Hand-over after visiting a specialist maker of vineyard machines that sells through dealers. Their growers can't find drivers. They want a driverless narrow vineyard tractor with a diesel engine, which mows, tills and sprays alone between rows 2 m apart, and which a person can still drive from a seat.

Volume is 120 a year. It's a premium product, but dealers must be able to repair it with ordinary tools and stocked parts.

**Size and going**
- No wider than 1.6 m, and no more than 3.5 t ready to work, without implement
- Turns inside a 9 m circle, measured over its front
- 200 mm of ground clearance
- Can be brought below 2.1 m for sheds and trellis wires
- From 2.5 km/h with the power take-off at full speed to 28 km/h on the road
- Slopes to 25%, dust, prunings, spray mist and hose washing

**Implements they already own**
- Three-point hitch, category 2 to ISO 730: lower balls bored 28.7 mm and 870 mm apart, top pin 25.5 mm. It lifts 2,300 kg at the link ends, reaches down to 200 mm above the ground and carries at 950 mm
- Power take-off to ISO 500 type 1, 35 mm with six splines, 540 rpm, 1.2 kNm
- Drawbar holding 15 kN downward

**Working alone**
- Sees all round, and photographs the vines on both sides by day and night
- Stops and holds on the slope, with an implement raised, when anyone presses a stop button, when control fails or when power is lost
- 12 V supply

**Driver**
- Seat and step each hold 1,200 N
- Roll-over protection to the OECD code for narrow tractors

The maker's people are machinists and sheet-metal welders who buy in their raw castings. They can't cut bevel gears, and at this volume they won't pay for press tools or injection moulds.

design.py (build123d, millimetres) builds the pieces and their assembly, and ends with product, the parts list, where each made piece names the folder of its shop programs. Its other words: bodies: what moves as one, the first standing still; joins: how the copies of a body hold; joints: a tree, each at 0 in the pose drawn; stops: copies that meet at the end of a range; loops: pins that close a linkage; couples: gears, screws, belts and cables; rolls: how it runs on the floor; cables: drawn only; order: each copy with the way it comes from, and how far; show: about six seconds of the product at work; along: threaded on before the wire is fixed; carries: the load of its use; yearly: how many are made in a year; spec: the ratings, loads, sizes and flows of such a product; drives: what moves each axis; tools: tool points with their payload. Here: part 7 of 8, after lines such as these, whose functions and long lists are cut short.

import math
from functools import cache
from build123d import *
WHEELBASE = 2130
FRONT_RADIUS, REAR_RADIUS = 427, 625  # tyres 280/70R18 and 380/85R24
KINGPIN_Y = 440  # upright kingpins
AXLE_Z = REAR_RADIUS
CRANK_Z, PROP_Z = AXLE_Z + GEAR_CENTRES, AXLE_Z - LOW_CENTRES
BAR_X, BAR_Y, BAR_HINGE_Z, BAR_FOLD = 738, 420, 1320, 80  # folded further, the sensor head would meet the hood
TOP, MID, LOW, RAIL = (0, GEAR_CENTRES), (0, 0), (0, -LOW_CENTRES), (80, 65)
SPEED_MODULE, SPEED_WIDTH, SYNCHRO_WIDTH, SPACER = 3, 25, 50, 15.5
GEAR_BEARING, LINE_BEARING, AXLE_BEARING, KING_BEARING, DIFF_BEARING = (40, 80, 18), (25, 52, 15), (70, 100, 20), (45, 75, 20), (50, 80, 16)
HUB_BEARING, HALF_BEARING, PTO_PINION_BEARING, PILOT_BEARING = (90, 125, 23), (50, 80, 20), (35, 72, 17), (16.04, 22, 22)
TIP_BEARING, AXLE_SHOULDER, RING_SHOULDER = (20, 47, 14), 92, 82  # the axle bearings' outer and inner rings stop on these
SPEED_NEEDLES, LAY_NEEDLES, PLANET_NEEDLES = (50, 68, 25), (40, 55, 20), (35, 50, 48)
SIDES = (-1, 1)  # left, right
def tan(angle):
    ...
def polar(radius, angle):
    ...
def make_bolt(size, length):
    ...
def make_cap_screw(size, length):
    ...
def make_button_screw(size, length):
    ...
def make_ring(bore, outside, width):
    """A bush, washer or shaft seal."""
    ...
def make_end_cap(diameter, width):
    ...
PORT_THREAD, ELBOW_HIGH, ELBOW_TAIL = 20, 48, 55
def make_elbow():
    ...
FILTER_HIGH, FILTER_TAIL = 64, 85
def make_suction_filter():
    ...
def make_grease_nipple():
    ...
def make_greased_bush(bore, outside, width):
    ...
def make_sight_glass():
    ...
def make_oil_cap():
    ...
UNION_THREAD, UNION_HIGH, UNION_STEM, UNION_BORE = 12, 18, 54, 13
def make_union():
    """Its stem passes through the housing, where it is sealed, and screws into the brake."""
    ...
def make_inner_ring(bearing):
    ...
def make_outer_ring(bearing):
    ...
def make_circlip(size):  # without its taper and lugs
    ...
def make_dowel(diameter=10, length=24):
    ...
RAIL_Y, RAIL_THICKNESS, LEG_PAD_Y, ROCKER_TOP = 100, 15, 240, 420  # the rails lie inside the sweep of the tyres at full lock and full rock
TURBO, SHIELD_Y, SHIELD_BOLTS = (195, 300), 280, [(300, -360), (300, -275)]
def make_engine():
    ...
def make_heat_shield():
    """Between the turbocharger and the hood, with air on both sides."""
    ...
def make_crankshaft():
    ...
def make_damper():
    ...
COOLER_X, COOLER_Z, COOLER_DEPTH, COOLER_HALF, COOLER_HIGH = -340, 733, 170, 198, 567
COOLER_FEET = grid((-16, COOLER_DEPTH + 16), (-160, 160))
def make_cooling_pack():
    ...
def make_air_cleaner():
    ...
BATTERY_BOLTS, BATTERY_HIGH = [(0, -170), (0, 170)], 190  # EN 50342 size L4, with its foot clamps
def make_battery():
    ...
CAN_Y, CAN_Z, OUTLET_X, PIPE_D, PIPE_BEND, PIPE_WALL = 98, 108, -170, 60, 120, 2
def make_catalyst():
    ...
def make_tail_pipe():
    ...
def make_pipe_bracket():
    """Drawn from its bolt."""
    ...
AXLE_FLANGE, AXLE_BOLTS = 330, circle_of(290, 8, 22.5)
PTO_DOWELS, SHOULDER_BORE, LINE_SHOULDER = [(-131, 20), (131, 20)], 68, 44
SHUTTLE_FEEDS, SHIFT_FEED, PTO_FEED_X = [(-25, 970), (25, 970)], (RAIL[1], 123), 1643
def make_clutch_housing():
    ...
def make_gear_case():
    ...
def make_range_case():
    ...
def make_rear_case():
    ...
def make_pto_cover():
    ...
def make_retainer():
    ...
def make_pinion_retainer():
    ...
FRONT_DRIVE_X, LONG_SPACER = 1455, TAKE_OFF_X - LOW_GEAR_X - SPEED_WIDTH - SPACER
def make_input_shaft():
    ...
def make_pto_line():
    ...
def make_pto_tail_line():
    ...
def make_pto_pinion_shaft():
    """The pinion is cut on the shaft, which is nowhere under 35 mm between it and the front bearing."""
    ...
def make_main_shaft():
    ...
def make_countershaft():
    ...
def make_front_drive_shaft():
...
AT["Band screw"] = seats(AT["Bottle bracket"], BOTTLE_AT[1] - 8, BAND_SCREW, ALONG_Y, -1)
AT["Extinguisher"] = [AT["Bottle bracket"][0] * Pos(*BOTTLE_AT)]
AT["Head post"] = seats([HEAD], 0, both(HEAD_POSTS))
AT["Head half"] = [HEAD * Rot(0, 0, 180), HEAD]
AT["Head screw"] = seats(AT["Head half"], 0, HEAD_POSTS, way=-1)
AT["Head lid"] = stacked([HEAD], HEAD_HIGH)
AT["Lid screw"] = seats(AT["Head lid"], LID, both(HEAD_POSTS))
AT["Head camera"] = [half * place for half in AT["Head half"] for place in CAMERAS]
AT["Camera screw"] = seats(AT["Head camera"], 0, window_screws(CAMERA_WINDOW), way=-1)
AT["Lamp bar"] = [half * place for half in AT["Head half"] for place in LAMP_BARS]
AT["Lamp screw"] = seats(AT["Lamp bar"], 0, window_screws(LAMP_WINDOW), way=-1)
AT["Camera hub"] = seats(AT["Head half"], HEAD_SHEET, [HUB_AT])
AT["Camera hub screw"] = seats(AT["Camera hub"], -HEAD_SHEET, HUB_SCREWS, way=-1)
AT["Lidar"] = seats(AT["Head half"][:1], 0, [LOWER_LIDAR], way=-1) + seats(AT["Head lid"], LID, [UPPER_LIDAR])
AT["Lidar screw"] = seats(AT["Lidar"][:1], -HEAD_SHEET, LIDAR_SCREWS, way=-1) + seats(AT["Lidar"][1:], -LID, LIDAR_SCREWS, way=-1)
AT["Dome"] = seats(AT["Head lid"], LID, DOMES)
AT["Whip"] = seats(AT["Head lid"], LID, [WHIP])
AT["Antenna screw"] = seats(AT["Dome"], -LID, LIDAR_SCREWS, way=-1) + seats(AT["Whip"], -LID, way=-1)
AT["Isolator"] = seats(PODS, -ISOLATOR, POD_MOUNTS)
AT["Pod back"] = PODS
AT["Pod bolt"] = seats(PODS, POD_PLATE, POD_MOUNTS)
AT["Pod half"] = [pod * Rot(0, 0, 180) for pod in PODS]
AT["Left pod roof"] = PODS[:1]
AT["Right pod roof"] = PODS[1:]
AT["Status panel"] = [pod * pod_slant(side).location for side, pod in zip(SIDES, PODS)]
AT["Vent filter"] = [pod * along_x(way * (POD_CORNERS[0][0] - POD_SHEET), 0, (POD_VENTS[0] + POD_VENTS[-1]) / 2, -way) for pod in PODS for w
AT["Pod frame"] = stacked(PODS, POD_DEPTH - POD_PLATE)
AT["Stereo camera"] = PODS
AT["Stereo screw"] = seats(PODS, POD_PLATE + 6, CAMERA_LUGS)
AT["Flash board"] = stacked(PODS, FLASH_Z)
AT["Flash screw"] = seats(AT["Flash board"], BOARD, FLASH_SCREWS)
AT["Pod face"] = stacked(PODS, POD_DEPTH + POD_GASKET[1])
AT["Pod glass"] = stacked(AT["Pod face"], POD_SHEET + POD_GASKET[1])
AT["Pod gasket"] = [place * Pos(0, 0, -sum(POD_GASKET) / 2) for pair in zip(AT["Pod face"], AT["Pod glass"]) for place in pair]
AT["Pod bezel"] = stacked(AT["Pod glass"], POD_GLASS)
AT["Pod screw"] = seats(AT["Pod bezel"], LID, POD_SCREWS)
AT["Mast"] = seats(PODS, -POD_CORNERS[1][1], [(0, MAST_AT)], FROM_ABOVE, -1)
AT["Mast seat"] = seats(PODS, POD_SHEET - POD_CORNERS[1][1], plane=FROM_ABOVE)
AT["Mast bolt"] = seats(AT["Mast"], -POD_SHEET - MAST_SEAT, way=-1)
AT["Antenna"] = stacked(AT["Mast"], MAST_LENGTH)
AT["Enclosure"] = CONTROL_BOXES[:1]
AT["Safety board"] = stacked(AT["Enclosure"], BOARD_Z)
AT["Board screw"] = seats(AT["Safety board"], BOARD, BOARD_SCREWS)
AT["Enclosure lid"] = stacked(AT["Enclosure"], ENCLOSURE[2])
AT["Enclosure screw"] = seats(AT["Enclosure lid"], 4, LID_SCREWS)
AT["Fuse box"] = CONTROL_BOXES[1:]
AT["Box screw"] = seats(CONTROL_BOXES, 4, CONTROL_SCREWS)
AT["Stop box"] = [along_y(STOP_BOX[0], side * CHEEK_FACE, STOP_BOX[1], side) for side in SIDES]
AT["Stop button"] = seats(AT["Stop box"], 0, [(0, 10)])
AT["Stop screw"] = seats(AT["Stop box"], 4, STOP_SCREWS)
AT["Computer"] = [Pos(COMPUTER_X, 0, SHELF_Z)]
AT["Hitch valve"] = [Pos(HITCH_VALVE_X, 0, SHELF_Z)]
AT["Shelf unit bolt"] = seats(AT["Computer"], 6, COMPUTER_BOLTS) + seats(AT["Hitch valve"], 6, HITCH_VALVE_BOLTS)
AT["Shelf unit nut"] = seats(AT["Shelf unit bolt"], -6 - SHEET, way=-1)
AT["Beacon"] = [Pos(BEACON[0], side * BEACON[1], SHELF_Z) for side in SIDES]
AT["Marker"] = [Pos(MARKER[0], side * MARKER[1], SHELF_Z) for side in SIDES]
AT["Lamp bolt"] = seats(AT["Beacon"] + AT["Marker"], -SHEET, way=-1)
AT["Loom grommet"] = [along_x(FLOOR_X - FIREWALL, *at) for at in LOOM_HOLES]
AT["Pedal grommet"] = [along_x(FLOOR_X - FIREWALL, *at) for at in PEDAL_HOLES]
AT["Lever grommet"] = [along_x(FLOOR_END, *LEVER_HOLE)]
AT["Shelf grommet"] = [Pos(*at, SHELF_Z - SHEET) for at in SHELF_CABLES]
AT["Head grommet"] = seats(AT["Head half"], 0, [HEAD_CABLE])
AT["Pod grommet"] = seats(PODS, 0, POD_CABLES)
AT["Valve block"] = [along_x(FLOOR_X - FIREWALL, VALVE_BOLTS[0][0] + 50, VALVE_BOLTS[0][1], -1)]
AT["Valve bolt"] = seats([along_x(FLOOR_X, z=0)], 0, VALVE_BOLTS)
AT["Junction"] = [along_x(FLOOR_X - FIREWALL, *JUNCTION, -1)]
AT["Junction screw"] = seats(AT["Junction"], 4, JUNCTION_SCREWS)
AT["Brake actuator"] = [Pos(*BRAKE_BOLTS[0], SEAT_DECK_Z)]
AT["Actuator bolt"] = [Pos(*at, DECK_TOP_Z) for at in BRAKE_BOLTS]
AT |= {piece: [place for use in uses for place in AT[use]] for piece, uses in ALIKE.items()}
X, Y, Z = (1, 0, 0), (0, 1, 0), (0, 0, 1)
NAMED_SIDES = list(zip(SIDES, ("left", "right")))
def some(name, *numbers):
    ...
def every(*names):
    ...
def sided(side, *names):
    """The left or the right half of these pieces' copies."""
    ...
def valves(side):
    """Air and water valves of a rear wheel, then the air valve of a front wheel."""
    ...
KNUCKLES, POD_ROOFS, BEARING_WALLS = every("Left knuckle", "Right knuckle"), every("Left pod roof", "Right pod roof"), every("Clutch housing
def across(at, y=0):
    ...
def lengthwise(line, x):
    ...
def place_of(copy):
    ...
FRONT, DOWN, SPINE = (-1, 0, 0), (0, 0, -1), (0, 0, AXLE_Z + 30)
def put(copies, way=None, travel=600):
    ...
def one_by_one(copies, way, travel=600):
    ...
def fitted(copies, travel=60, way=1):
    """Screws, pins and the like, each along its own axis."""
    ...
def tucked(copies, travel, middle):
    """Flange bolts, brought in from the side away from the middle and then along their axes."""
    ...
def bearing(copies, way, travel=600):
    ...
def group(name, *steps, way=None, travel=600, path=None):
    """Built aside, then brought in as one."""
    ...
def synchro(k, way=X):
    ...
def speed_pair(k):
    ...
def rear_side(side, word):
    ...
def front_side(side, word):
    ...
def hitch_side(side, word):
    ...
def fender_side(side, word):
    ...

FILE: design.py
def leg_side(side, word):
    out, inward, own = (0, side, 0), (0, -side, 0), lambda *names: sided(side, *names)
    return [*group(f"{word} leg", put(own("Post")), put(own("Stop plate"), Z, 40), put(own("Outrigger"), inward, 40), put(own("Foot plate"), inward, 40), put(own("Inner cheek"), inward, 40),
                   put(own("Control plate"), X, 40), put(own("Outer cheek"), out, 40), put(own("Stay", "Locker pad"), out, 60), way=out, travel=300),
            {"put": own("Leg bolt")[1::2], "path": [[0, side * 45, 0], [-60, 0, 0], [0, side * 400, 0]]}, *put(own("Leg bolt")[::2], out, 400)]


def pod_side(side, word):
    out, own = (0, side, 0), lambda *names: sided(side, *names)
    return [*put(own("Isolator"), out, 40),
            *group(f"{word} pod", put(own("Pod back")), put(own("Mast seat"), out, 30), *[put([copy], Plane(place_of(copy)).y_dir, 150) for copy in own("Pod half") + [POD_ROOFS[side > 0]]],
                   put(own("Pod frame"), out, 30), fitted(own("Status panel"), 30), [{"put": [copy], "path": [list(Plane(place_of(copy)).z_dir * 60), [0, side * 250, 0]]} for copy in own("Vent filter")],
                   fitted(own("Pod grommet"), 12), fitted(own("Mast"), 40), [{"put": own("Mast bolt"), "path": [list(Plane(PODS[side > 0]).y_dir * -50), [0, side * 250, 0]]}],
                   fitted(own("Antenna"), 30), way=out, travel=100),
            *fitted(own("Pod bolt"), 240), *put(own("Stereo camera"), out, 240), *fitted(own("Stereo screw"), 220), *put(own("Flash board"), out, 40), *fitted(own("Flash screw")),
            *one_by_one([own("Pod gasket")[0], *own("Pod face"), own("Pod gasket")[1], *own("Pod glass", "Pod bezel")], out, 30), *fitted(own("Pod screw"))]


def wheel_side(side, word):
    out, inward, own = (0, side, 0), (0, -side, 0), lambda *names: sided(side, *names)
    return [*group(f"{word} rear wheel", put(own("Lug ring")), put(own("Rear rim")[:1], inward, 40), put(own("Rear rim")[1:], out, 40), put(own("Rear disc"), out, 200), put(own("Disc rib"), out, 200),
                   fitted(own("Rim bolt")), fitted(own("Rim nut"), 30), fitted(valves(side)[:2], 35, -1), put(own("Rear tyre"), out, 400), way=out, travel=450), *fitted(own("Rear wheel bolt")),
            *group(f"{word} front wheel", put(own("Front disc")), put(own("Front rim"), inward, 40), fitted(valves(side)[2:], 35, -1),
                   put(own("Front tyre"), out, 300), way=out, travel=350), *fitted(own("Front wheel bolt")), *fitted(own("Hub cap"))]


def head_half(k, way):
    own = lambda *names: sided(way[0], *names)
    return group(f"head half {k}", put(own("Head half")), fitted(own("Head grommet"), 10),
                 fitted(own("Head camera"), 8), fitted(own("Camera screw"), 20), fitted(own("Lamp bar"), 8), fitted(own("Lamp screw"), 20),
                 fitted(own("Camera hub"), 100), fitted(own("Camera hub screw"), 20), way=way, travel=200)


def each_side(steps):
    return [step for side, word in NAMED_SIDES for step in steps(side, word)]


FRONT_AXLE = group(
    "front axle", put("Centre housing"), bearing(["Front pinion bearing-1"], X, 120), put(["Bearing spacer-1"], X, 80), bearing(["Front pinion bearing-2"], X, 80),
    put("Seal carrier", X, 30), fitted("Carrier screw", 20), put("Front pinion seal", X, 30),
    [{"put": ["Front pinion-1"], "path": [[-150, 0, 0], [0, 200, 0]]}], put("Front differential", (0, -1, 0), 220), each_side(front_side),
    put("Angle sensor", Z, 30), fitted("Sensor screw"), put(every("Steering barrel", "Steering rod"), FRONT, 200), fitted("Barrel bolt"), put("Tie rod", FRONT, 100),
    put("Steering pin", Z, 55), put("Steering clip", DOWN, 20),
    *[group(f"pivot {k}", put([f"Pivot block-{k}"]), put([f"Pivot bush-{k}"], way, 80), fitted(some("Grease nipple", k + 2), 20), way=way, travel=150) for k, way in ((1, FRONT), (2, X))], way=DOWN, travel=300)
ORDER = [
    # gearbox
    *put("Clutch housing"), *bearing(["Main bearing-1", "Counter bearing-1"], X, 40), *put(every("Main shaft", "Countershaft", "Shift rail"), X, 120), *put("Pilot bearing", X, 30),
    *[step for k in (1, 2, 3) for step in put([f"Spacer-{k}", f"Thrust collar-{k}"], X) + speed_pair(2 * k - 1) + put(some("Pinion spacer", k), X) + synchro(k) + speed_pair(2 * k)],
    *put(some("Spacer", 4, 7), X), *put(some("Dowel", 1, 2), X, 30), *put("Gear case", X), *tucked("Gear case bolt", 50, SPINE),
    *bearing(["Main bearing-2", "Counter bearing-2", "Drive bearing-1"], X, 200), *put("Retainer", X, 200), *fitted(some("Retainer bolt", 1, 2, 3, 4)),
    *put("End cap", FRONT, 450), *put(every("Shuttle case", "Shuttle input", "Shuttle output"), FRONT, 450), *fitted("Shuttle bolt", 400), *put("Input shaft", FRONT, 300),
    *put(["Shaft seal-1"], FRONT, 30), *put("Front drive shaft", X, 200), *put("PTO line", X), *put(every("PTO clutch", "PTO collar"), X, 150), *put("Range pinion", X, 150),
    *group("lay gear", put("Lay pinion"), put("Lay wheel", FRONT, 60), put("Lay circlip", FRONT, 20), bearing(["Lay bearing-1"], FRONT, 40),
           put("Lay spacer", X, 130), bearing(["Lay bearing-2"], X, 40), way=X, travel=450),
    *put("Drive spacer", X, 260), *put("Dog plate", X, 150),
    *group("pinion shaft", put("Rear pinion"), put("Take-off pinion", FRONT, 400), put("Long spacer", FRONT, 350), put(["Thrust collar-4"], FRONT, 200),
           group("low gear", put("Low gear"), bearing(["Speed bearing-7"], X, 40), way=FRONT, travel=150), synchro(4, FRONT), way=X, travel=400),
    *put("Take-off wheel", X, 250), *put("Tail collar", X, 60), *put("PTO tail line", X, 500), *put(some("Dowel", 3, 4), X, 30), *put("Range case", X), *tucked("Range case bolt", 50, SPINE),
    *bearing(every("Pinion bearing", "Drive tail bearing", "Line bearing"), X, 160), *put("Pinion circlip", X, 120), *put("Pinion retainer", X, 120), *fitted(some("Retainer bolt", *range(5, 11))),
    *put("Line coupling", X, 100), *put(some("Dowel", 5, 6), X, 30),
    # rear axle and power take-off
    *group("rear axle", put("Rear case"), fitted("Drain plug"), put("Rear differential", FRONT, 350), each_side(rear_side), way=X, travel=200), *tucked("Rear case bolt", 55, SPINE),
    *bearing(["PTO pinion bearing-1", "PTO bearing-1"], X, 100), *put("PTO pinion shaft", X, 400), *put("PTO shaft", X, 100), *put(some("Dowel", 7, 8), X, 30),
    *one_by_one(["Spacer-5", "PTO wheel-1", "Spacer-6"], X, 250),
    *group("PTO cover", put("PTO cover"), bearing(["PTO bearing-2", "Tip bearing-1"], FRONT, 120), put(["Shaft seal-2"], X, 20), way=X, travel=250), *fitted("PTO cover bolt"),
    *put("PTO guard", X, 120), *fitted("PTO guard bolt", 200), *fitted(every("Oil cap", "Sight glass", "Oil elbow", "Suction filter"), 30),
    *fitted(every("Shift valve", "Feed pipe", "Speed sensor"), 90),
    # engine, front axle and front frame
    *group("engine", put(every("Engine", "Crankshaft")), put("Damper", X, 80), fitted("Damper bolt", 80), way=FRONT, travel=100), *tucked("Bell bolt", 40, lengthwise(TOP, 0)),
    *put(every("Front drive clutch", "Drive collar"), FRONT, 60),
    *group("propeller shaft", put("Prop tube"), put(["Prop sleeve-1"], FRONT, 30), put(["Prop sleeve-2"], X, 30), way=FRONT, travel=1400),
    *group("front end", put("Cross plate"), put(["Frame rail-1"], (0, -1, 0), 40), put(["Frame rail-2"], Y, 40), put(every("Front deck", "Cooler deck"), Z, 100),
           one_by_one(every("Front plate", "Hook shelf", "Hook bar"), FRONT, 40), FRONT_AXLE, fitted("Pivot bolt", 80), way=FRONT, travel=900), *fitted("Rail bolt"),
    {"put": ["Cooling pack-1"], "path": [[-45, 0, 0], [0, 0, 700]]}, *fitted("Cooler bolt"), *put("Battery", Z, 700), *fitted("Battery bolt"), *put("Air cleaner", FRONT, 100), *fitted("Cleaner bolt", 30),
    *put("Hood buffer", Z, 30), *[step for side in SIDES for step in put(sided(side, "Side panel"), (0, side, 0), 100)], *fitted("Panel screw"),
    *put("Catalyst", Z, 100), *fitted("Catalyst bolt"), {"put": ["Tail pipe-1"], "path": [[25, 0, 0], [0, 500, 0]]}, *put("Heat shield", Y, 100), *fitted("Shield bolt"),
    *group("nose", put("Nose"), put("Nose block", X, 300), put(["Left headlamp-1"], (1, 1, 0), 100), put(["Right headlamp-1"], (1, -1, 0), 100), way=Z, travel=700), *fitted("Nose bolt"),
    # hitch
    *group("lift", put("Rockshaft housing"), *[one_by_one(sided(side, "Rock bush", "Rock seal"), (0, side, 0), 80) for side in SIDES],
           put("Rockshaft", Y, 500), way=Z, travel=100), *fitted("Lift bolt"),
    *group("top bracket", put("Bracket base"), put("Bracket side", X, 40), put("Link stop", X, 100), way=X, travel=100), *fitted("Bracket bolt"),
    *group("jaw", put("Jaw base"), put("Jaw plate", X, 40), put("Jaw web", X, 200), put("Anchor lug", X, 100), way=DOWN, travel=300), *fitted("Jaw bolt"),
    *put("Drawbar", X, 340), *put("Drawbar pin", Z, 85), *put("Drawbar clip", DOWN, 20), *each_side(hitch_side),
    # platform
    *group("platform", put("Floor"), put("Firewall", FRONT, 40), put("Pedestal", Z, 40), put("Seat deck", X, 40), put("Deck beam", DOWN, 100), put("Hinge lug", FRONT, 40),
           fitted(every("Loom grommet", "Pedal grommet", "Lever grommet"), 12), put(every("Valve block", "Junction"), FRONT, 60), fitted(every("Valve bolt", "Junction screw", "Latch pull")), way=Z, travel=900),
    *fitted("Tunnel bolt"), *fitted("Deck bolt"), *put(every("Pedal", "Brake pedal"), Z, 100), *fitted("Pedal screw", 20),
    *group("steering unit", put("Column bracket"), fitted("Steering unit", 40), fitted("Unit bolt"), way=X, travel=20), *fitted("Column bracket bolt", 26),
    *fitted("Column bracket nut", 20), *fitted("Dash standoff", 20),
    {"put": ["Console-1"], "path": [[400, 0, 0], [0, 0, 600]]}, *put("Display", X, 40), *fitted("Dash screw"),
    *put("Lever box", Z, 400), *fitted("Lever screw", 20), *fitted("Knob"),
    *put(every("Steering column", "Column shaft"), COLUMN_PLANE.z_dir, 60), *fitted("Column screw", 40), *fitted("Steering wheel"),
    *group("seat", put("Seat"), fitted(every("Belt reel", "Belt buckle")), fitted("Belt bolt"), way=Z, travel=100), *tucked("Seat bolt", 110, (SEAT_X + 200, 0, 0)), {"put": ["Brake actuator-1"], "path": [[0, 0, -100], [0, -300, 0]]}, *fitted("Actuator bolt", 20),
    *each_side(fender_side), *put("Step", (0, -1, 0), 60), *fitted("Step bolt"), *fitted("Step nut", 14),
    *group("shelf", put("Rear shelf"), fitted("Shelf grommet", 12), put(every("Computer", "Hitch valve", "Beacon", "Marker"), Z, 60), fitted("Shelf unit bolt", 22),
           fitted("Shelf unit nut", 20), fitted("Lamp bolt"), way=X, travel=500), *fitted("Shelf bolt"), *fitted("Shelf nut", 16),
    *put("Top link", across(polar(1, TOP_ANGLE - 60)), 200), *fitted(every("Top pin", "Stow pin"), 100), *fitted("Top clip", 12, -1),
    # hood
    *group("hood frame", put("Hood frame"), fitted("Clinch nut", 10), way=Z, travel=100), *fitted("Hinge screw", 30),
    {"put": every("Latch case", "Latch bolt"), "path": [[0, 15, 0], [-200, 0, 0]]}, *fitted("Latch screw"),
    *put(every("Strut barrel", "Strut rod"), (0, -1, 0), 150), *fitted("Strut screw", 30), *fitted("Strut nut", 14),
    *group("hood", put("Hood"), *[put(sided(side, "Screen"), (0, -side, 0), 60) for side in SIDES], way=Z, travel=700),
    *fitted("Hood standoff", 30), *fitted("Hood cover", 80), *fitted("Cover plate", 20), *fitted("Cover screw"),
    # roll bar, head and pods
    *each_side(leg_side), *put("Pipe bracket", Y, 300), *fitted("Pipe bolt"),

    *group("hoop", put("Hoop"), fitted("Bar sleeve"), put("Bar lug", FRONT, 100), put("Bottle pad", X, 20), put(some("Head post", 1, 3), FRONT, 30), put(some("Head post", 2, 4), X, 30), head_half(1, FRONT), head_half(2, X), fitted("Head screw"),
           put(["Lidar-1"], DOWN, 40), fitted(some("Lidar screw", 1, 2), 100),
           group("lid", put("Head lid"), put(["Lidar-2"] + every("Dome", "Whip"), Z, 40), fitted(some("Lidar screw", 3, 4) + every("Antenna screw")), way=Z, travel=40),
           fitted("Lid screw"), way=Z, travel=300),
    *fitted("Hinge bolt", 100), *fitted("Hinge nut", 45), *fitted("Lock pin", 100),
    *[step for side in SIDES for step in put(sided(side, "Bar strut barrel", "Bar strut rod"), FRONT, 300)], *fitted("Bar strut screw", 22), *put("Bottle bracket", X, 80), *fitted("Bottle screw", 20), *put("Extinguisher", Z, 200), *fitted("Band screw", 20),
    *fitted(every("Tool box", "Urea tank"), 100), *fitted("Locker bolt"), *fitted(every("Enclosure", "Fuse box"), 100), *fitted("Box screw"), *fitted("Safety board", 80), *fitted("Board screw", 80),
    *fitted("Enclosure lid", 30), *fitted("Enclosure screw"), *[step for side in SIDES for step in put(sided(side, "Stop box", "Stop button"), (0, side, 0), 40)], *fitted("Stop screw"),
    *each_side(pod_side), *each_side(wheel_side),
    # ballast
    *[{"put": [copy], "path": [[0, 0, 42], [-200, 0, 0]]} for copy in every("Weight")], *put("Weight rod", Y, 660), *fitted("Weight washer", 30), *fitted("Weight nut", 30),
    *group("guard", put("Guard tube"), put("Guard cheek", DOWN, 40), way=Z, travel=400), *fitted("Guard bolt"),
]


# ---------------------------------------------------------------- cables and hoses
def cable(diameter, *points, finish="black rubber"):
    """Laid along corners on the frame, or (body, x, y, z), each rounded as widely as its legs allow."""
    spots, bodies = [Vector(*p[-3:]) for p in points], [p[0] if len(p) > 3 else "frame" for p in points]
    legs = [b - a for a, b in zip(spots, spots[1:])]
    turns = [0, *[tan(a.get_angle(b) / 2) + 0.05 for a, b in zip(legs, legs[1:])], 0]
    shares = [(leg.length - 2) / (a + b) for leg, a, b in zip(legs, turns, turns[1:])]
    radii = [0, *[min(a, b, 15 * diameter) for a, b in zip(shares, shares[1:])], 0]
    through = []
    for k, leg in enumerate(legs):
        way = leg.normalized()
        through += [[bodies[j], [round(v, 1) for v in spots[j] + way * side * radii[j] * turns[j]], [round(v, 3) for v in way]] for j, side in ((k, 1), (k + 1, -1))]
    return {"d": diameter, "finish": finish, "through": through}


def on(body, *points):
    return [(body, *p) for p in points]


GLAND_PLUGS = [SENSOR_PLUG, SUPPLY_PLUG, BUS_PLUG, LEFT_STOP_PLUG, RAIL_PLUG, RAIL_PLUG, RAIL_PLUG, BUS_PLUG]


def gland(side, k, plug=None, shift=0):
    """From a plug of the safety board (left) or from the fuse box (right) through a gland, and inward under the plate."""
    x, depth = ENCLOSURE_GLANDS[k]
    x, y, foot = CONTROL_BOX[0] + x + shift, side * (CONTROL_Y + depth), CONTROL_BOX[1] - ENCLOSURE[1]
    inside = [(x, y, foot)]
    if side < 0:
        (u, v), lane = plug or GLAND_PLUGS[k], 52 - 2 * k
        corners = [(u + 2, v, BOARD_Z + 11), (u + 2, v, lane), (x - CONTROL_BOX[0], -20 if v > 0 else -84, lane if v > 0 else depth)]
        inside = out_of(CONTROL_BOXES[0], *corners, *[(x - CONTROL_BOX[0], -84, depth)] * (v > 0)) + [(x, y, foot - 6)]
    return [*inside, (x, y, foot - 22 - 0.6 * depth), (x, side * 365, foot - 22 - 0.6 * depth)]


def rearward(side, lane):
    """Under the floor between the tunnel and a tank, then under the seat deck to the rear shelf."""
    y, z = side * (195 + 15 * (lane % 2)), 725 - 16 * (lane // 2)
    return [(885, y + side * 25, z + 45), (1000, y, z), (1450, y, z), (1700, y, z + 120), (1900, y, z + 185), (2080, y - side * 60, z + 215), (2160 + 3 * lane, y - side * 75, z + 215), (2160 + 3 * lane, y - side * 75, 1090)]


def to_computer(side, lane):
    x, y = SHELF_CABLES[0][0] + {0: 0, 1: -11, 3: 11}[lane], side * 6
    return [(x - 15, side * (20 + 15 * lane), SHELF_Z - 110), (x, y, SHELF_Z - 45), (x, y, SHELF_Z + 30),
            (x - 30, side * (24 + 14 * lane), SHELF_Z + 110 + 20 * lane), (COMPUTER_X - 50, side * (72 + 14 * lane), SHELF_Z + 160 + 20 * lane)]


def through_shelf(side, lane, x, y):
    """From the end of a lane up through the shelf's rear grommet, at (x, y) from its middle."""
    x += SHELF_CABLES[1][0]
    return [(2230, side * (110 + 5 * lane), 1120 + 8 * lane), (2320, side * 50, 1150 + 8 * lane), (x, y, 1200), (x, y, SHELF_Z + 20)]


def over_the_bell(x, z):
    """From the right side to the left."""
    return [(x, 205, z), (x, -205, z)]


def down_the_tunnel(side, y, z, end):
    """Along an upper corner of the floor's tunnel."""
    return [(FLOOR_X - 50, side * y, z), (end, side * y, z)]


def up_the_bar(side):
    """Up a post, round the hinge in a loop clear of the gas strut, and along the hoop into the head."""
    y, x = side * (POST_IN - 7), BAR_X - side * HEAD_CABLE[0]
    return [(BAR_X + 10, y - side * 12, 860), (BAR_X + 10, y - side * 10, 980), (BAR_X - 10, y - side * 45, 1110), (BAR_X - 40, y - side * 45, 1250),
            *on("roll bar", (BAR_X - 10, y - side * 40, 1400), (BAR_X, y, 1540), (BAR_X, y, 2330), (BAR_X - side * 25, y - side * 35, 2420),
                *[(x, -side * HEAD_CABLE[1], HEAD_Z + z) for z in (-45, 5, 40)], (x, side * 60, HEAD_Z + 40), (x, side * 5, HEAD_Z + 14), (x, -side * (HUB_AT[1] - 65), HEAD_Z + 14))]


def out_of(place, *points):
    """Points given in a piece's own coordinates."""
    return [tuple((place * Pos(*p)).position) for p in points]


def hose_tail(elbow, straight):
    return out_of(elbow, *[(ELBOW_TAIL + far, 0, ELBOW_HIGH) for far in (0, straight)])

def in_head(half, *points):
    return on("roll bar", *[(AT["Head half"][half] * Pos(*p)).position for p in points])


def in_pod(side, *points):
    return out_of(PODS[side > 0], *[(side * x, y, z) for x, y, z in points])


# Supply: the 12 V 80 Ah battery and the 80 A alternator meet at the starter (70 mm2); from there 25 mm2 and a 100 A fuse feed the fuse box.
# Vehicle rail, 12 V 30 A: engine control 10 A, lamps 14 A, display 1 A, safety board 1 A with its outputs below.
# Autonomy rail, 12 V 40 A from the fuse box's converter: computer 21 A, head 10 A (cameras, lidars, lamp bars, satellite receivers), pods 2 x 4 A.
# Stop rail, 12 V 11 A behind both relays of the safety board, each by a cable of its own: fuel metering 2 A, valve block 2 A (steering, forward, reverse,
# PTO, front drive) and from there the shift valve 2 A, the hitch valve's solenoids 2 A, brake release 3 A. The computer commands the valves over CAN only.
# Either stop button, the seat switch in manual mode or the computer's watchdog drops the rail: the engine stops, the valves close, the spring brake sets.
# Inputs of the safety board, passed on over CAN: steering angle sensor, speed sensor, and through the junction box the pedals, levers and seat switch.
# Inputs of the computer: the lift cylinders' stroke sensors; cameras, lidars and receivers through the head's and the pods' cables.
# Oil: sump, suction filter, tandem pump. Its 60 l/min section feeds the hitch valve, which returns to the PTO cover. Its 30 l/min section feeds the valve block,
# which serves the steering unit (pressure, tank, left, right), the steering cylinder, the four clutches and the shift valve, and returns through the cooler.
# Brakes: each pedal has its own master cylinder and pipe; the spring actuator pulls both brakes by cable.
STARTER, PUMP_Z, VALVE_FACE, RED = (650, 215, 862), CRANK_Z - 10, FLOOR_X - FIREWALL - 80, "#b3231a plastic"
TANK_ELBOW, RETURN_ELBOW = AT["Oil elbow"]
OUTLET = TANK_X - TANK[0] / 2 - OUTLET_TAIL, FLOOR_Z - FLOOR - OUTLET_DROP
JUNCTION_X, JUNCTION_FOOT, JUNCTION_TOP = FLOOR_X - FIREWALL - 17, JUNCTION[1] - 26, JUNCTION[1] + 26
RAIL_SIDE = -RAIL_Y - RAIL_THICKNESS
CABLES = [
    cable(14, (BATTERY_X + 50, 115, DECK_TOP + BATTERY_HIGH), (BATTERY_X + 50, 125, 920), (-400, 185, 985), (-300, 225, 1030), (0, 225, 1040), (200, 228, 1000), (300, 222, 940), (375, 208, 865), (430, 200, 855), finish=RED),
    cable(14, (BATTERY_X + 50, -115, DECK_TOP + BATTERY_HIGH), (BATTERY_X + 45, -110, 930), (-356, -172, 930), (-358, -160, 830), (COOLER_X + COOLER_FEET[0][0], COOLER_FEET[0][1], COOLER_Z + 12)),
    cable(9, (220, 175, 935), (290, 180, 915), (370, 185, 840), (430, 190, 830), finish=RED),  # alternator
    cable(12, *gland(1, 1), (790, 300, 825), (720, 230, 858), STARTER, finish=RED),
    cable(12, *gland(1, 5), *over_the_bell(900, 930), (850, -290, 830), *gland(-1, 1)[::-1]),
    cable(12, *gland(1, 7), *rearward(1, 0), *to_computer(1, 0)),
    cable(10, *gland(-1, 7), *rearward(-1, 0), *to_computer(-1, 0)),
    cable(8, *gland(-1, 5), (780, -325, 770), (660, -300, 900), (520, -225, 975), (470, -170, 980)),  # engine control
    cable(9, *gland(-1, 6), (900, -300, 850), (915, -240, 950), (938, -210, 995), (938, -210, 1030)),  # valve block
    cable(6, (938, -180, 1030), (938, -180, 990), (925, -120, 960), (915, 120, 945), (905, 157, 880), *down_the_tunnel(1, 157, 848, 1225), (1250, 160, 800), (1250, 160, 730)),  # shift valve
    cable(7, *gland(-1, 2, shift=-3), (860, -320, 850), (925, -120, 980), (945, 0, 1075), (FLOOR_X + 30, 0, 1075), (1040, -140, 1075), (1050, -140, 1250), (1075, 0, DISPLAY_Z), (FLOOR_X + DASH_X, 0, DISPLAY_Z)),
    cable(6, *gland(-1, 4, shift=-3), *rearward(-1, 2)[:2], (1380, -195, 709), (1445, -235, 709), (1445, -235, SEAT_DECK_Z - 62), (1490, -235, SEAT_DECK_Z - 62)),  # brake release
    cable(6, *gland(-1, 4, shift=3), *rearward(-1, 4), *through_shelf(-1, 4, 0, -12), (2395, -30, 1440), (2450, -70, 1440)),  # the hitch valve's solenoids
    cable(7, (COMPUTER_X + 50, 20, 1450), (2405, 15, 1435), (HITCH_VALVE_X - 20, 0, 1440)),  # its CAN
    cable(5, ("left knuckle", 0, 19 - KINGPIN_Y, FRONT_RADIUS + YOKE_Z + YOKE + 9), ("left knuckle", 0, 50 - KINGPIN_Y, 610), ("front axle", 0, -260, 600), (20, -150, 670), (70, RAIL_SIDE - 4, 692),
          (430, RAIL_SIDE - 4, 692), (540, -240, 690), (680, -310, 830), (770, -330, 830), *gland(-1, 0, shift=-3)[::-1]),
    cable(5, *out_of(AT["Speed sensor"][0], (0, 0, 30), (0, 0, 60)), (1800, -225, 620), (1550, -215, 680), *rearward(-1, 5)[2::-1], *gland(-1, 0, SPEED_PLUG, 3)[::-1]),
    cable(6, (JUNCTION_X, JUNCTION[0] - 54, JUNCTION[1]), (JUNCTION_X, 150, JUNCTION[1]), (JUNCTION_X - 10, -200, 910), (880, -310, 810), *gland(-1, 2, SENSOR_PLUG, 3)[::-1]),
    *[cable(5, (PEDAL_X - 15, y, FLOOR_Z + 20), (1040, y, z + 3), (970, y, z + 3), (940, y, z + 3), (JUNCTION_X, port, JUNCTION_FOOT - 30), (JUNCTION_X, port, JUNCTION_FOOT))
      for (y, z), port in zip(PEDAL_HOLES[1:], (245, 290, 310))],
    cable(5, (PEDAL_X - 15, PEDALS_Y[0], FLOOR_Z + 20), (1040, *PEDAL_HOLES[0]), (970, *PEDAL_HOLES[0]), (945, *PEDAL_HOLES[0]), (968, -230, 900), (968, -170, 1000),
          (968, 240, 1000), (JUNCTION_X, 240, JUNCTION_TOP)),  # clutch pedal
    cable(6, (1385, 228, FLOOR_Z + 90), (1385, 195, FLOOR_Z + 90), (1395, *LEVER_HOLE), (1455, *LEVER_HOLE), (1455, 180, 740), (1400, 180, 740), (970, 180, 740), (935, 180, 740), (940, 215, 830),
          (JUNCTION_X, 228, JUNCTION_FOOT - 20), (JUNCTION_X, 228, JUNCTION_FOOT)),  # levers, and the seat switch through them
    cable(5, (SEAT_X + 35, 0, DECK_TOP_Z + 20), (1480, 10, 1025), (1405, 60, 1025), (1405, 200, 930), (1360, 195, 880), (1360, 228, 865)),  # seat switch
    cable(7, *gland(1, 4), (880, 300, 800), *over_the_bell(884, 945), (820, -292, 1040), (800, -292, 1200), (300, -265, 1200), (0, -250, 1195), (-380, -235, 1180), (-560, -190, 1175), (-690, -196, 1135)),  # headlamps
    cable(7, (-725, 150, 1130), (-650, 90, 1180), (-650, -90, 1180), (-725, -150, 1130)),
    cable(6, *out_of(COLUMN, (-56, 0, 8), (-56, 0, -60)), (1085, 30, 1200), (1075, 0, DISPLAY_Z), (FLOOR_X + DASH_X, 0, DISPLAY_Z)),  # stalks
    cable(5, *out_of(AT["Latch case"][0], (0, 40, LATCH_Z), (0, 100, LATCH_Z)), (-100, 0, 1340), (20, -200, 1300), (300, -245, 1235), (720, -255, 1220), (880, -265, 1020),
          (915, *LATCH_PULL), (FLOOR_X - 14, *LATCH_PULL)),  # hood release
    # oil
    cable(40, *out_of(AT["Suction filter"][0], *[(FILTER_TAIL + far, 0, FILTER_HIGH) for far in (0, 240)]), (1000, 220, 480), (540, 210, 480), (540, 182, PUMP_Z)),
    cable(16, (605, 208, PUMP_Z), (605, 211, 665), (605, 215, 585), (860, 215, 585), *rearward(1, 5)[1:], *through_shelf(1, 5, 0, 6), (2395, 6, 1385), (2425, 50, 1385)),
    cable(26, *hose_tail(RETURN_ELBOW, 80), (2410, -115, 1000), (*RETURN_HOLE, 1190), (*RETURN_HOLE, SHELF_Z)),
    cable(16, (605, 165, PUMP_Z), (605, 175, 660), (605, 188, 575), (815, 182, 540), (815, 60, 520), (815, -90, 520), (815, -222, 620), (815, -222, 900), (805, -160, 1160), (VALVE_FACE, -160, 1160)),
    cable(20, (938, -225, 1160), (938, -285, 1160), (700, -282, 1160), (300, -245, 1160), (-205, -255, 1160), (-205, -COOLER_HALF, 1160)),
    cable(20, (-205, -COOLER_HALF, 1130), (-205, -255, 1130), (300, -245, 1130), (690, -275, 1130), (790, -262, 1000), (850, -250, 600), (980, -210, 565), *hose_tail(TANK_ELBOW, 90)[::-1]),
    *[cable(12, (925 - 16 * (side > 0), -75, z + 18 * way * (side > 0)), (925 - 16 * (side > 0), y, z), (1040, y, z), (1100, side * 125, z), (1205 + 17 * way, side * 125, z + 10), (1205 + 17 * way, side * 55, z + 10))
      for side, (y, middle) in zip(SIDES, LOOM_HOLES[1:]) for way in SIDES for z in [middle + 8 * way]],  # steering unit
    # the steering cylinder's hoses are clipped to the left rail, inside the sweep of the tyre
    cable(12, (VALVE_FACE, -205, 1130), (800, -225, 1110), (670, -262, 960), (600, -262, 715), (500, -160, 705), (420, RAIL_SIDE - 7, 705), (-50, RAIL_SIDE - 7, 705), (-130, -145, 640),
          *on("front axle", (-185, -140, 480), (-215, -110, STEER_RAM[1]), (STEER_RAM[0] - 45, -110, STEER_RAM[1]))),
    cable(12, (VALVE_FACE, -185, 1130), (790, -205, 1110), (655, -250, 965), (585, -250, 730), (495, -150, 718), (420, RAIL_SIDE - 7, 718), (-60, RAIL_SIDE - 7, 718), (-150, -150, 650),
          *on("front axle", (-210, -130, 450), (-245, -50, 365), (-245, 110, STEER_RAM[1]), (STEER_RAM[0] - 45, 110, STEER_RAM[1]))),
    *[cable(8, (VALVE_FACE, port, 1100), (860, port, 1100), (865, y - 20, 1010), (x, y, 975), (x, y, CRANK_Z + 78)) for (y, x), port in zip(SHUTTLE_FEEDS, (-126, -103))],  # forward, reverse
    cable(8, (VALVE_FACE, -149, 1100), (860, -149, 1100), (862, -152, 880), *down_the_tunnel(-1, 152, 865, 1450), (1490, -130, 935), (PTO_FEED_X, -50, 935), *out_of(AT["Feed pipe"][0], (0, 0, 70), (0, 0, 22))),
    cable(8, (VALVE_FACE, -172, 1100), (850, -172, 1100), (860, -190, 900), *rearward(-1, 6)[1:2], (1380, -185, 660), (1477, -160, 475), *out_of(AT["Drive collar"][0], (-60, 10, 22))),
    cable(8, (VALVE_FACE, -85, 1100), (868, -85, 1100), (868, 100, 1000), (868, 152, 940), *down_the_tunnel(1, 152, 865, 1300), (1320, 160, 800), (1320, 160, 730)),  # shift valve
    # coolant, air and fuel
    cable(45, (400, 170, 1115), (330, 150, 1135), (120, 160, 1130), (-60, 172, 1140), (COOLER_X + COOLER_DEPTH, 170, 1150)),  # charge air
    cable(45, (COOLER_X + COOLER_DEPTH, -150, 1240), (-40, -150, 1235), (40, -155, 1060), (140, -155, 1055)),
    cable(45, (COOLER_X + COOLER_DEPTH, 150, 1240), (-60, 150, 1235), (40, 100, 1150), (100, 60, 1090)),
    cable(45, (COOLER_X + COOLER_DEPTH, -150, 790), (-30, -150, 790), (30, -110, 900), (75, -50, 975)),
    cable(60, (-455, 150, 1100), (-440, 245, 1130), (-300, 250, 1230), (-100, 245, 1240), (180, 240, 1200), (280, 240, 1065), (370, 232, CRANK_Z + TURBO[1])),
    cable(55, (510, 220, CRANK_Z + TURBO[1]), (710, 225, 1060), (720, -90, 1268), (560, -CAN_Y, CRANK_Z + ROCKER_TOP + CAN_Z), finish="stainless steel"),  # lagged
    cable(14, (OUTLET[0], -TANK_Y, OUTLET[1]), (790, -TANK_Y, OUTLET[1]), (790, TANK_Y, OUTLET[1]), (OUTLET[0], TANK_Y, OUTLET[1])),  # joins the tanks
    cable(10, (790, -280, OUTLET[1]), (730, -280, 450), (620, -260, 590), (572, -195, 700), (572, -188, 785)),
    cable(7, (820, 480, 620), (820, 480, 665), (820, 290, 690), (870, 265, 900), (890, 255, 1300), (560, 250, 1310), (480, 245, 1280), (480, 188, 1273)),  # urea
]
for side, word in NAMED_SIDES:
    stop, barrel, union = (STOP_BOX[0] + 26, side * (CHEEK_FACE + 30)), AT["Lift barrel"][side > 0], AT["Brake union"][side > 0]
    (pedal_y, hole_z), cam_y = PEDAL_HOLES[1 + (side > 0)], side * (BRAKE_PORT[1] + CAM_LEVER)
    cam_z, outlet = AXLE_Z + AXLE_FLANGE / 2 + CAM_HIGH, (pedal_y + MASTER_CYLINDER[0], FLOOR_Z + MASTER_CYLINDER[1])
    CABLES += [
        cable(10, *to_computer(side, 1)[::-1], *rearward(side, 1)[::-1], (830, side * 320, 790), *up_the_bar(side)),
        cable(9, *to_computer(side, 3)[::-1], *rearward(side, 3)[::-1], (820, side * 335, 820), (690, side * 370, 870), (635, side * 425, 960), (600, side * 432, 1170), (470, side * 420, 1230),
              *in_pod(side, (140, -2, -55), (140, -2, 60), (110, -2, 75))),
        cable(6, (*stop, STOP_BOX[1] - 66), (*stop, 1100), (930, side * 490, 1020), (935, side * 485, 765),
              *(gland(-1, 3, shift=-3)[-2::-1] if side < 0 else [(900, 345, 765), *over_the_bell(915, 925), (860, -300, 790), *gland(-1, 3, RIGHT_STOP_PLUG, 3)[::-1]])),
        cable(4, *in_pod(side, (0, 445, 14), (0, 390, 20), (0, 135, 20), (95, 125, -15), (150, 60, -50), (140, 5, -45), (140, 5, 40), (110, 20, 55))),  # antenna
        cable(4, *in_pod(side, *[(side * FLASH_PLUG[0], y, z) for y, z in ((46, 150), (FLASH_PLUG[1], 150), (FLASH_PLUG[1], FLASH_Z))])),
        cable(4, *out_of(AT["Status panel"][side > 0], (0, 0, -12), (0, 0, -20)), *in_pod(side, (104, 47, STATUS_AT))),
        cable(5, (COMPUTER_X, side * 222, SHELF_Z + 60), (2340, side * 255, SHELF_Z + 30), (MARKER[0] - 50, side * MARKER[1], SHELF_Z + 15)),
        cable(5, (MARKER[0] + 50, side * MARKER[1], SHELF_Z + 15), (2495, side * 262, SHELF_Z + 18), (BEACON[0], side * (BEACON[1] + 20), SHELF_Z + 20)),
        cable(5, (BEACON[0] + 20, side * BEACON[1], SHELF_Z + 20), (2550, side * 260, SHELF_Z + 18), (2565, side * 320, 1295), (2562, side * 350, 1220)),
        cable(14, (HITCH_VALVE_X, side * 105, SHELF_Z + 50), (2500, side * 150, 1340), (2630, side * 140, 1340), (2630, side * 140, 1200), (2480, side * 155, 950), (2450, side * 160, 700),
              *on(f"{word} lift barrel", (2440, side * 175, 600), *out_of(barrel, (60, -25, side * 27)))),
        cable(5, *on(f"{word} lift barrel", *out_of(barrel, (STROKE_SENSOR[1] - 15, -48, 0), (STROKE_SENSOR[1] - 10, -72, side * 15))), (2430, side * 165, 850), (2400, side * 120, 1100),
              (2395 + side * 11, -6, 1220), (2395 + side * 11, -6, SHELF_Z + 40), (2390, side * 10 - 30, 1365), (COMPUTER_X + 50, side * 10 - 30, 1365)),  # stroke sensor
        cable(6, (PEDAL_X - 30, *outlet), (1030, *outlet), (1015, pedal_y, hole_z - 3), (925, pedal_y, hole_z - 3), *rearward(1, 3 + side)[:5],
              *([(1960, 100, 915), (1930, -BRAKE_PORT[1], 900)] if side < 0 else [(2000, 280, 875), (2290, 280, 850)]), *out_of(union, (0, 0, 70), (0, 0, UNION_HIGH))),  # brake pipe
        cable(8, (1800, side * 8 - 235, SEAT_DECK_Z - 62), (1865, side * 8 - 235, SEAT_DECK_Z - 62), *[(1880, cam_y, 935)] * (side > 0), (1930, cam_y, cam_z), (WHEELBASE - CAM_REACH, cam_y, cam_z)),
        cable(3, *[(WHEELBASE - far, cam_y, cam_z) for far in (CAM_REACH, CAM_REACH / 2, 10)], finish="zinc steel"),  # the brake cable's core
    ]
for half in (0, 1):
    CABLES += [cable(3, *in_head(half, (HUB_AT[0] - 10 + 4 * k, HUB_AT[1] + side * 45, 26), (HUB_AT[0] - 10 + 4 * k, HUB_AT[1] + side * 45, 70),
                                 (place * Pos(0, 0, 50)).position, (place * Pos(0, 0, 24)).position))
               for k, place in enumerate(CAMERAS + LAMP_BARS) for side in [math.copysign(1, place.position.Y)]]
CABLES += [cable(5, *in_head(0, (HUB_AT[0] + 15, 80, 26), (HUB_AT[0] + 15, 70, 55), (*LOWER_LIDAR, 55), (*LOWER_LIDAR, 0))),
           *[cable(5, *in_head(0, (HUB_AT[0] - 14, HUB_AT[1] - y / 8, 26), (HUB_AT[0] - 14, HUB_AT[1] - y / 8, 62), (-x, -y, 62), (-x, -y, HEAD_HIGH + LID))) for x, y in (UPPER_LIDAR, *DOMES)]]


if __name__ == "__main__":
    assembly = Compound(children=[
        *[at * make_engine() for at in AT["Engine"]],  # Engine
        *[at * make_crankshaft() for at in AT["Crankshaft"]],  # Crankshaft
        *[at * make_damper() for at in AT["Damper"]],  # Damper
        *[at * make_cooling_pack() for at in AT["Cooling pack"]],  # Cooling pack
        *[at * make_air_cleaner() for at in AT["Air cleaner"]],  # Air cleaner
        *[at * make_battery() for at in AT["Battery"]],  # Battery
        *[at * make_catalyst() for at in AT["Catalyst"]],  # Catalyst
        *[at * make_tail_pipe() for at in AT["Tail pipe"]],  # Tail pipe
        *[at * make_pipe_bracket() for at in AT["Pipe bracket"]],  # Pipe bracket
        *[at * make_bolt(10, 16) for at in AT["Pipe bolt"]],  # Pipe bolt
        *[at * make_heat_shield() for at in AT["Heat shield"]],  # Heat shield
        *[at * make_clutch_housing() for at in AT["Clutch housing"]],  # Clutch housing
        *[at * make_gear_case() for at in AT["Gear case"]],  # Gear case
        *[at * make_range_case() for at in AT["Range case"]],  # Range case
        *[at * make_bolt(12, 45) for at in AT["Range case bolt"]],  # Range case bolt
        *[at * make_rear_case() for at in AT["Rear case"]],  # Rear case
        *[at * make_bolt(12, 50) for at in AT["Rear case bolt"]],  # Rear case bolt
        *[at * make_bolt(10, 12) for at in AT["Drain plug"]],  # Drain plug
        *[at * make_oil_cap() for at in AT["Oil cap"]],  # Oil cap
        *[at * make_sight_glass() for at in AT["Sight glass"]],  # Sight glass
        *[at * make_end_cap(SHOULDER_BORE, 8) for at in AT["End cap"]],  # End cap
        *[at * make_dowel() for at in AT["Dowel"]],  # Dowel
        *[at * make_pto_cover() for at in AT["PTO cover"]],  # PTO cover
        *[at * make_elbow() for at in AT["Oil elbow"]],  # Oil elbow
        *[at * make_suction_filter() for at in AT["Suction filter"]],  # Suction filter
        *[at * make_speed_sensor() for at in AT["Speed sensor"]],  # Speed sensor
        *[at * make_retainer() for at in AT["Retainer"]],  # Retainer
        *[at * make_pinion_retainer() for at in AT["Pinion retainer"]],  # Pinion retainer
        *[at * make_input_shaft() for at in AT["Input shaft"]],  # Input shaft
        *[at * make_shuttle_case() for at in AT["Shuttle case"]],  # Shuttle case
        *[at * make_shuttle_input() for at in AT["Shuttle input"]],  # Shuttle input
        *[at * make_shuttle_output() for at in AT["Shuttle output"]],  # Shuttle output
        *[at * make_main_shaft() for at in AT["Main shaft"]],  # Main shaft
        *[at * make_countershaft() for at in AT["Countershaft"]],  # Countershaft
        *[at * make_ring(*PILOT_BEARING) for at in AT["Pilot bearing"]],  # Pilot bearing
        *[at * make_outer_ring(GEAR_BEARING) for at in AT["Main bearing"]],  # Main bearing
        *[at * make_inner_ring(GEAR_BEARING) for at in AT["Main bearing ring"]],  # Main bearing ring
        *[at * make_outer_ring(GEAR_BEARING) for at in AT["Counter bearing"]],  # Counter bearing
        *[at * make_inner_ring(GEAR_BEARING) for at in AT["Counter bearing ring"]],  # Counter bearing ring
        *[at * make_speed_pinion(1) for at in AT["Speed 1 pinion"]],  # Speed 1 pinion
        *[at * make_speed_wheel(1) for at in AT["Speed 1 wheel"]],  # Speed 1 wheel
        *[at * make_speed_pinion(2) for at in AT["Speed 2 pinion"]],  # Speed 2 pinion
        *[at * make_speed_wheel(2) for at in AT["Speed 2 wheel"]],  # Speed 2 wheel
        *[at * make_speed_pinion(3) for at in AT["Speed 3 pinion"]],  # Speed 3 pinion
        *[at * make_speed_wheel(3) for at in AT["Speed 3 wheel"]],  # Speed 3 wheel
        *[at * make_speed_pinion(4) for at in AT["Speed 4 pinion"]],  # Speed 4 pinion
        *[at * make_speed_wheel(4) for at in AT["Speed 4 wheel"]],  # Speed 4 wheel
        *[at * make_speed_pinion(5) for at in AT["Speed 5 pinion"]],  # Speed 5 pinion
        *[at * make_speed_wheel(5) for at in AT["Speed 5 wheel"]],  # Speed 5 wheel
        *[at * make_speed_pinion(6) for at in AT["Speed 6 pinion"]],  # Speed 6 pinion
        *[at * make_speed_wheel(6) for at in AT["Speed 6 wheel"]],  # Speed 6 wheel
        *[at * make_outer_ring(SPEED_NEEDLES) for at in AT["Speed bearing"]],  # Speed bearing
        *[at * make_inner_ring(SPEED_NEEDLES) for at in AT["Speed bearing ring"]],  # Speed bearing ring
        *[at * make_spacer(SPACER) for at in AT["Spacer"]],  # Spacer
        *[at * make_thrust_collar() for at in AT["Thrust collar"]],  # Thrust collar
        *[at * make_spacer(SYNCHRO_WIDTH) for at in AT["Pinion spacer"]],  # Pinion spacer
        *[at * make_synchro_hub() for at in AT["Synchro hub"]],  # Synchro hub
        *[at * make_synchro_sleeve() for at in AT["Synchro sleeve"]],  # Synchro sleeve
        *[at * make_shift_rail() for at in AT["Shift rail"]],  # Shift rail
        *[at * make_shift_valve() for at in AT["Shift valve"]],  # Shift valve
        *[at * make_shift_piston() for at in AT["Shift piston"]],  # Shift piston
        *[at * make_shift_fork() for at in AT["Shift fork"]],  # Shift fork
        *[at * make_splined_gear(*RANGE_PINION) for at in AT["Range pinion"]],  # Range pinion
        *[at * make_dog_plate() for at in AT["Dog plate"]],  # Dog plate
        *[at * make_lay_pinion() for at in AT["Lay pinion"]],  # Lay pinion
        *[at * make_splined_gear(*LAY_WHEEL) for at in AT["Lay wheel"]],  # Lay wheel
        *[at * make_circlip(75) for at in AT["Lay circlip"]],  # Lay circlip
        *[at * make_outer_ring(LAY_NEEDLES) for at in AT["Lay bearing"]],  # Lay bearing
        *[at * make_inner_ring(LAY_NEEDLES) for at in AT["Lay bearing ring"]],  # Lay bearing ring
        *[at * make_spacer(LAY_SPACER, LAY_TUBE) for at in AT["Lay spacer"]],  # Lay spacer
        *[at * make_spacer(DRIVE_SPACER, LAY_TUBE) for at in AT["Drive spacer"]],  # Drive spacer
        *[at * make_low_gear() for at in AT["Low gear"]],  # Low gear
        *[at * make_spacer(LONG_SPACER) for at in AT["Long spacer"]],  # Long spacer
        *[at * make_splined_gear(*TAKE_OFF_PINION) for at in AT["Take-off pinion"]],  # Take-off pinion
        *[at * make_splined_gear(*TAKE_OFF_WHEEL) for at in AT["Take-off wheel"]],  # Take-off wheel
        *[at * make_front_drive_shaft() for at in AT["Front drive shaft"]],  # Front drive shaft
        *[at * make_tail_collar() for at in AT["Tail collar"]],  # Tail collar
        *[at * make_outer_ring(GEAR_BEARING) for at in AT["Drive bearing"]],  # Drive bearing
        *[at * make_inner_ring(GEAR_BEARING) for at in AT["Drive bearing ring"]],  # Drive bearing ring
        *[at * make_outer_ring(LINE_BEARING) for at in AT["Drive tail bearing"]],  # Drive tail bearing
        *[at * make_inner_ring(LINE_BEARING) for at in AT["Drive tail bearing ring"]],  # Drive tail bearing ring
        *[at * make_ring(40, SHOULDER_BORE, 8) for at in AT["Shaft seal"]],  # Shaft seal
        *[at * make_front_drive_clutch() for at in AT["Front drive clutch"]],  # Front drive clutch
        *[at * make_drive_collar() for at in AT["Drive collar"]],  # Drive collar
        *[at * make_prop_sleeve() for at in AT["Prop sleeve"]],  # Prop sleeve
        *[at * make_prop_tube() for at in AT["Prop tube"]],  # Prop tube
        *[at * make_pto_line() for at in AT["PTO line"]],  # PTO line
        *[at * make_pto_clutch() for at in AT["PTO clutch"]],  # PTO clutch
        *[at * make_pto_collar() for at in AT["PTO collar"]],  # PTO collar
        *[at * make_feed_pipe() for at in AT["Feed pipe"]],  # Feed pipe
        *[at * make_pto_tail_line() for at in AT["PTO tail line"]],  # PTO tail line
        *[at * make_pto_pinion_shaft() for at in AT["PTO pinion shaft"]],  # PTO pinion shaft
        *[at * make_outer_ring(TIP_BEARING) for at in AT["Tip bearing"]],  # Tip bearing
        *[at * make_inner_ring(TIP_BEARING) for at in AT["Tip bearing ring"]],  # Tip bearing ring
        *[at * make_line_coupling() for at in AT["Line coupling"]],  # Line coupling
        *[at * make_outer_ring(LINE_BEARING) for at in AT["Line bearing"]],  # Line bearing
        *[at * make_inner_ring(LINE_BEARING) for at in AT["Line bearing ring"]],  # Line bearing ring
        *[at * make_outer_ring(PTO_PINION_BEARING) for at in AT["PTO pinion bearing"]],  # PTO pinion bearing
        *[at * make_inner_ring(PTO_PINION_BEARING) for at in AT["PTO pinion bearing ring"]],  # PTO pinion bearing ring
        *[at * make_pto_shaft() for at in AT["PTO shaft"]],  # PTO shaft
        *[at * make_splined_gear(*PTO_WHEEL) for at in AT["PTO wheel"]],  # PTO wheel
        *[at * make_outer_ring(GEAR_BEARING) for at in AT["PTO bearing"]],  # PTO bearing
        *[at * make_inner_ring(GEAR_BEARING) for at in AT["PTO bearing ring"]],  # PTO bearing ring
        *[at * make_pto_guard() for at in AT["PTO guard"]],  # PTO guard
        *[at * make_rear_pinion() for at in AT["Rear pinion"]],  # Rear pinion
        *[at * make_rear_differential() for at in AT["Rear differential"]],  # Rear differential
        *[at * make_outer_ring(AXLE_BEARING) for at in AT["Pinion bearing"]],  # Pinion bearing
        *[at * make_inner_ring(AXLE_BEARING) for at in AT["Pinion bearing ring"]],  # Pinion bearing ring
        *[at * make_circlip(70) for at in AT["Pinion circlip"]],  # Pinion circlip
        *[at * make_outer_ring(AXLE_BEARING) for at in AT["Differential bearing"]],  # Differential bearing
        *[at * make_inner_ring(AXLE_BEARING) for at in AT["Differential bearing ring"]],  # Differential bearing ring
        *[at * make_brake_housing() for at in AT["Brake housing"]],  # Brake housing
        *[at * make_brake_stator() for at in AT["Brake"]],  # Brake
        *[at * make_brake_discs() for at in AT["Brake discs"]],  # Brake discs
        *[at * make_cap_screw(8, 30) for at in AT["Brake screw"]],  # Brake screw
        *[at * make_union() for at in AT["Brake union"]],  # Brake union
        *[at * make_brake_cam() for at in AT["Brake cam"]],  # Brake cam
        *[at * make_sun_shaft() for at in AT["Sun shaft"]],  # Sun shaft
        *[at * make_ring_gear() for at in AT["Ring gear"]],  # Ring gear
        *[at * make_planet_carrier() for at in AT["Planet carrier"]],  # Planet carrier
        *[at * make_planet_pin() for at in AT["Planet pin"]],  # Planet pin
        *[at * make_planet() for at in AT["Planet"]],  # Planet
        *[at * make_outer_ring(PLANET_NEEDLES) for at in AT["Planet bearing"]],  # Planet bearing
        *[at * make_inner_ring(PLANET_NEEDLES) for at in AT["Planet bearing ring"]],  # Planet bearing ring
        *[at * make_axle_housing() for at in AT["Axle housing"]],  # Axle housing
        *[at * make_bolt(16, 140) for at in AT["Axle bolt"]],  # Axle bolt
        *[at * make_rear_axle_shaft() for at in AT["Rear axle shaft"]],  # Rear axle shaft
        *[at * make_outer_ring(AXLE_BEARING) for at in AT["Rear wheel bearing"]],  # Rear wheel bearing
        *[at * make_inner_ring(AXLE_BEARING) for at in AT["Rear wheel bearing ring"]],  # Rear wheel bearing ring
        *[at * make_outer_ring(HUB_BEARING) for at in AT["Carrier bearing"]],  # Carrier bearing
        *[at * make_inner_ring(HUB_BEARING) for at in AT["Carrier bearing ring"]],  # Carrier bearing ring
        *[at * make_hub() for at in AT["Rear hub"]],  # Rear hub
        *[at * make_ring(*SEAL) for at in AT["Rear hub seal"]],  # Rear hub seal
        *[at * make_centre_housing() for at in AT["Centre housing"]],  # Centre housing
        *[at * make_front_pinion() for at in AT["Front pinion"]],  # Front pinion
        *[at * make_front_differential() for at in AT["Front differential"]],  # Front differential
        *[at * make_outer_ring(GEAR_BEARING) for at in AT["Front pinion bearing"]],  # Front pinion bearing
        *[at * make_inner_ring(GEAR_BEARING) for at in AT["Front pinion bearing ring"]],  # Front pinion bearing ring
        *[at * make_spacer(PINION_SPACER, PINION_TUBE) for at in AT["Bearing spacer"]],  # Bearing spacer
        *[at * make_seal_carrier() for at in AT["Seal carrier"]],  # Seal carrier
        *[at * make_cap_screw(5, 16) for at in AT["Carrier screw"]],  # Carrier screw
        *[at * make_ring(40, SHOULDER_BORE, 8) for at in AT["Front pinion seal"]],  # Front pinion seal
        *[at * make_outer_ring(DIFF_BEARING) for at in AT["Front differential bearing"]],  # Front differential bearing
        *[at * make_inner_ring(DIFF_BEARING) for at in AT["Front differential bearing ring"]],  # Front differential bearing ring
        *[at * make_axle_arm() for at in AT["Axle arm"]],  # Axle arm
        *[at * make_kingpin_case() for at in AT["Kingpin case"]],  # Kingpin case
        *[at * make_bolt(12, 35) for at in AT["Kingpin case bolt"]],  # Kingpin case bolt
        *[at * make_upper_pinion() for at in AT["Upper pinion"]],  # Upper pinion
        *[at * make_outer_ring(HALF_BEARING) for at in AT["Half shaft bearing"]],  # Half shaft bearing
        *[at * make_inner_ring(HALF_BEARING) for at in AT["Half shaft bearing ring"]],  # Half shaft bearing ring
        *[at * make_upper_wheel() for at in AT["Upper wheel"]],  # Upper wheel
        *[at * make_kingpin_shaft() for at in AT["Kingpin shaft"]],  # Kingpin shaft
        *[at * make_outer_ring(KING_BEARING) for at in AT["Kingpin bearing"]],  # Kingpin bearing
        *[at * make_inner_ring(KING_BEARING) for at in AT["Kingpin bearing ring"]],  # Kingpin bearing ring
        *[at * make_lower_pinion() for at in AT["Lower pinion"]],  # Lower pinion
        *[at * make_ring(*KING_WASHER) for at in AT["Gear washer"]],  # Gear washer
        *[at * make_lower_wheel() for at in AT["Lower wheel"]],  # Lower wheel
        *[at * make_knuckle(-1) for at in AT["Left knuckle"]],  # Left knuckle
        *[at * make_knuckle(1) for at in AT["Right knuckle"]],  # Right knuckle
        *[at * make_kingpin_bush() for at in AT["Kingpin bush"]],  # Kingpin bush
        *[at * make_ring(*KING_SEAL) for at in AT["Kingpin seal"]],  # Kingpin seal
        *[at * make_kingpin_cap() for at in AT["Kingpin cap"]],  # Kingpin cap
        *[at * make_kingpin_yoke() for at in AT["Kingpin yoke"]],  # Kingpin yoke
        *[at * make_greased_bush(*YOKE_BUSH) for at in AT["Yoke bush"]],  # Yoke bush
        *[at * make_angle_sensor() for at in AT["Angle sensor"]],  # Angle sensor
        *[at * make_button_screw(5, 12) for at in AT["Sensor screw"]],  # Sensor screw
        *[at * make_end_cap(POT_BORE, POT_COVER) for at in AT["Pot cover"]],  # Pot cover
        *[at * make_knuckle_cover() for at in AT["Knuckle cover"]],  # Knuckle cover
        *[at * make_bolt(16, 16) for at in AT["Axle drain plug"]],  # Axle drain plug
        *[at * make_bolt(16, 16) for at in AT["Axle breather"]],  # Axle breather
        *[at * make_stub_axle() for at in AT["Stub axle"]],  # Stub axle
        *[at * make_outer_ring(AXLE_BEARING) for at in AT["Front wheel bearing"]],  # Front wheel bearing
        *[at * make_inner_ring(AXLE_BEARING) for at in AT["Front wheel bearing ring"]],  # Front wheel bearing ring
        *[at * make_outer_ring(HUB_BEARING) for at in AT["Crown bearing"]],  # Crown bearing
        *[at * make_inner_ring(HUB_BEARING) for at in AT["Crown bearing ring"]],  # Crown bearing ring
        *[at * make_hub() for at in AT["Front hub"]],  # Front hub
        *[at * make_ring(*SEAL) for at in AT["Front hub seal"]],  # Front hub seal
        *[at * make_pivot_block() for at in AT["Pivot block"]],  # Pivot block
        *[at * make_greased_bush(TRUNNION_D, TRUNNION_D + 10, PIVOT_WIDTH) for at in AT["Pivot bush"]],  # Pivot bush
        *[at * make_grease_nipple() for at in AT["Grease nipple"]],  # Grease nipple
        *[at * make_steering_barrel() for at in AT["Steering barrel"]],  # Steering barrel
        *[at * make_steering_rod() for at in AT["Steering rod"]],  # Steering rod
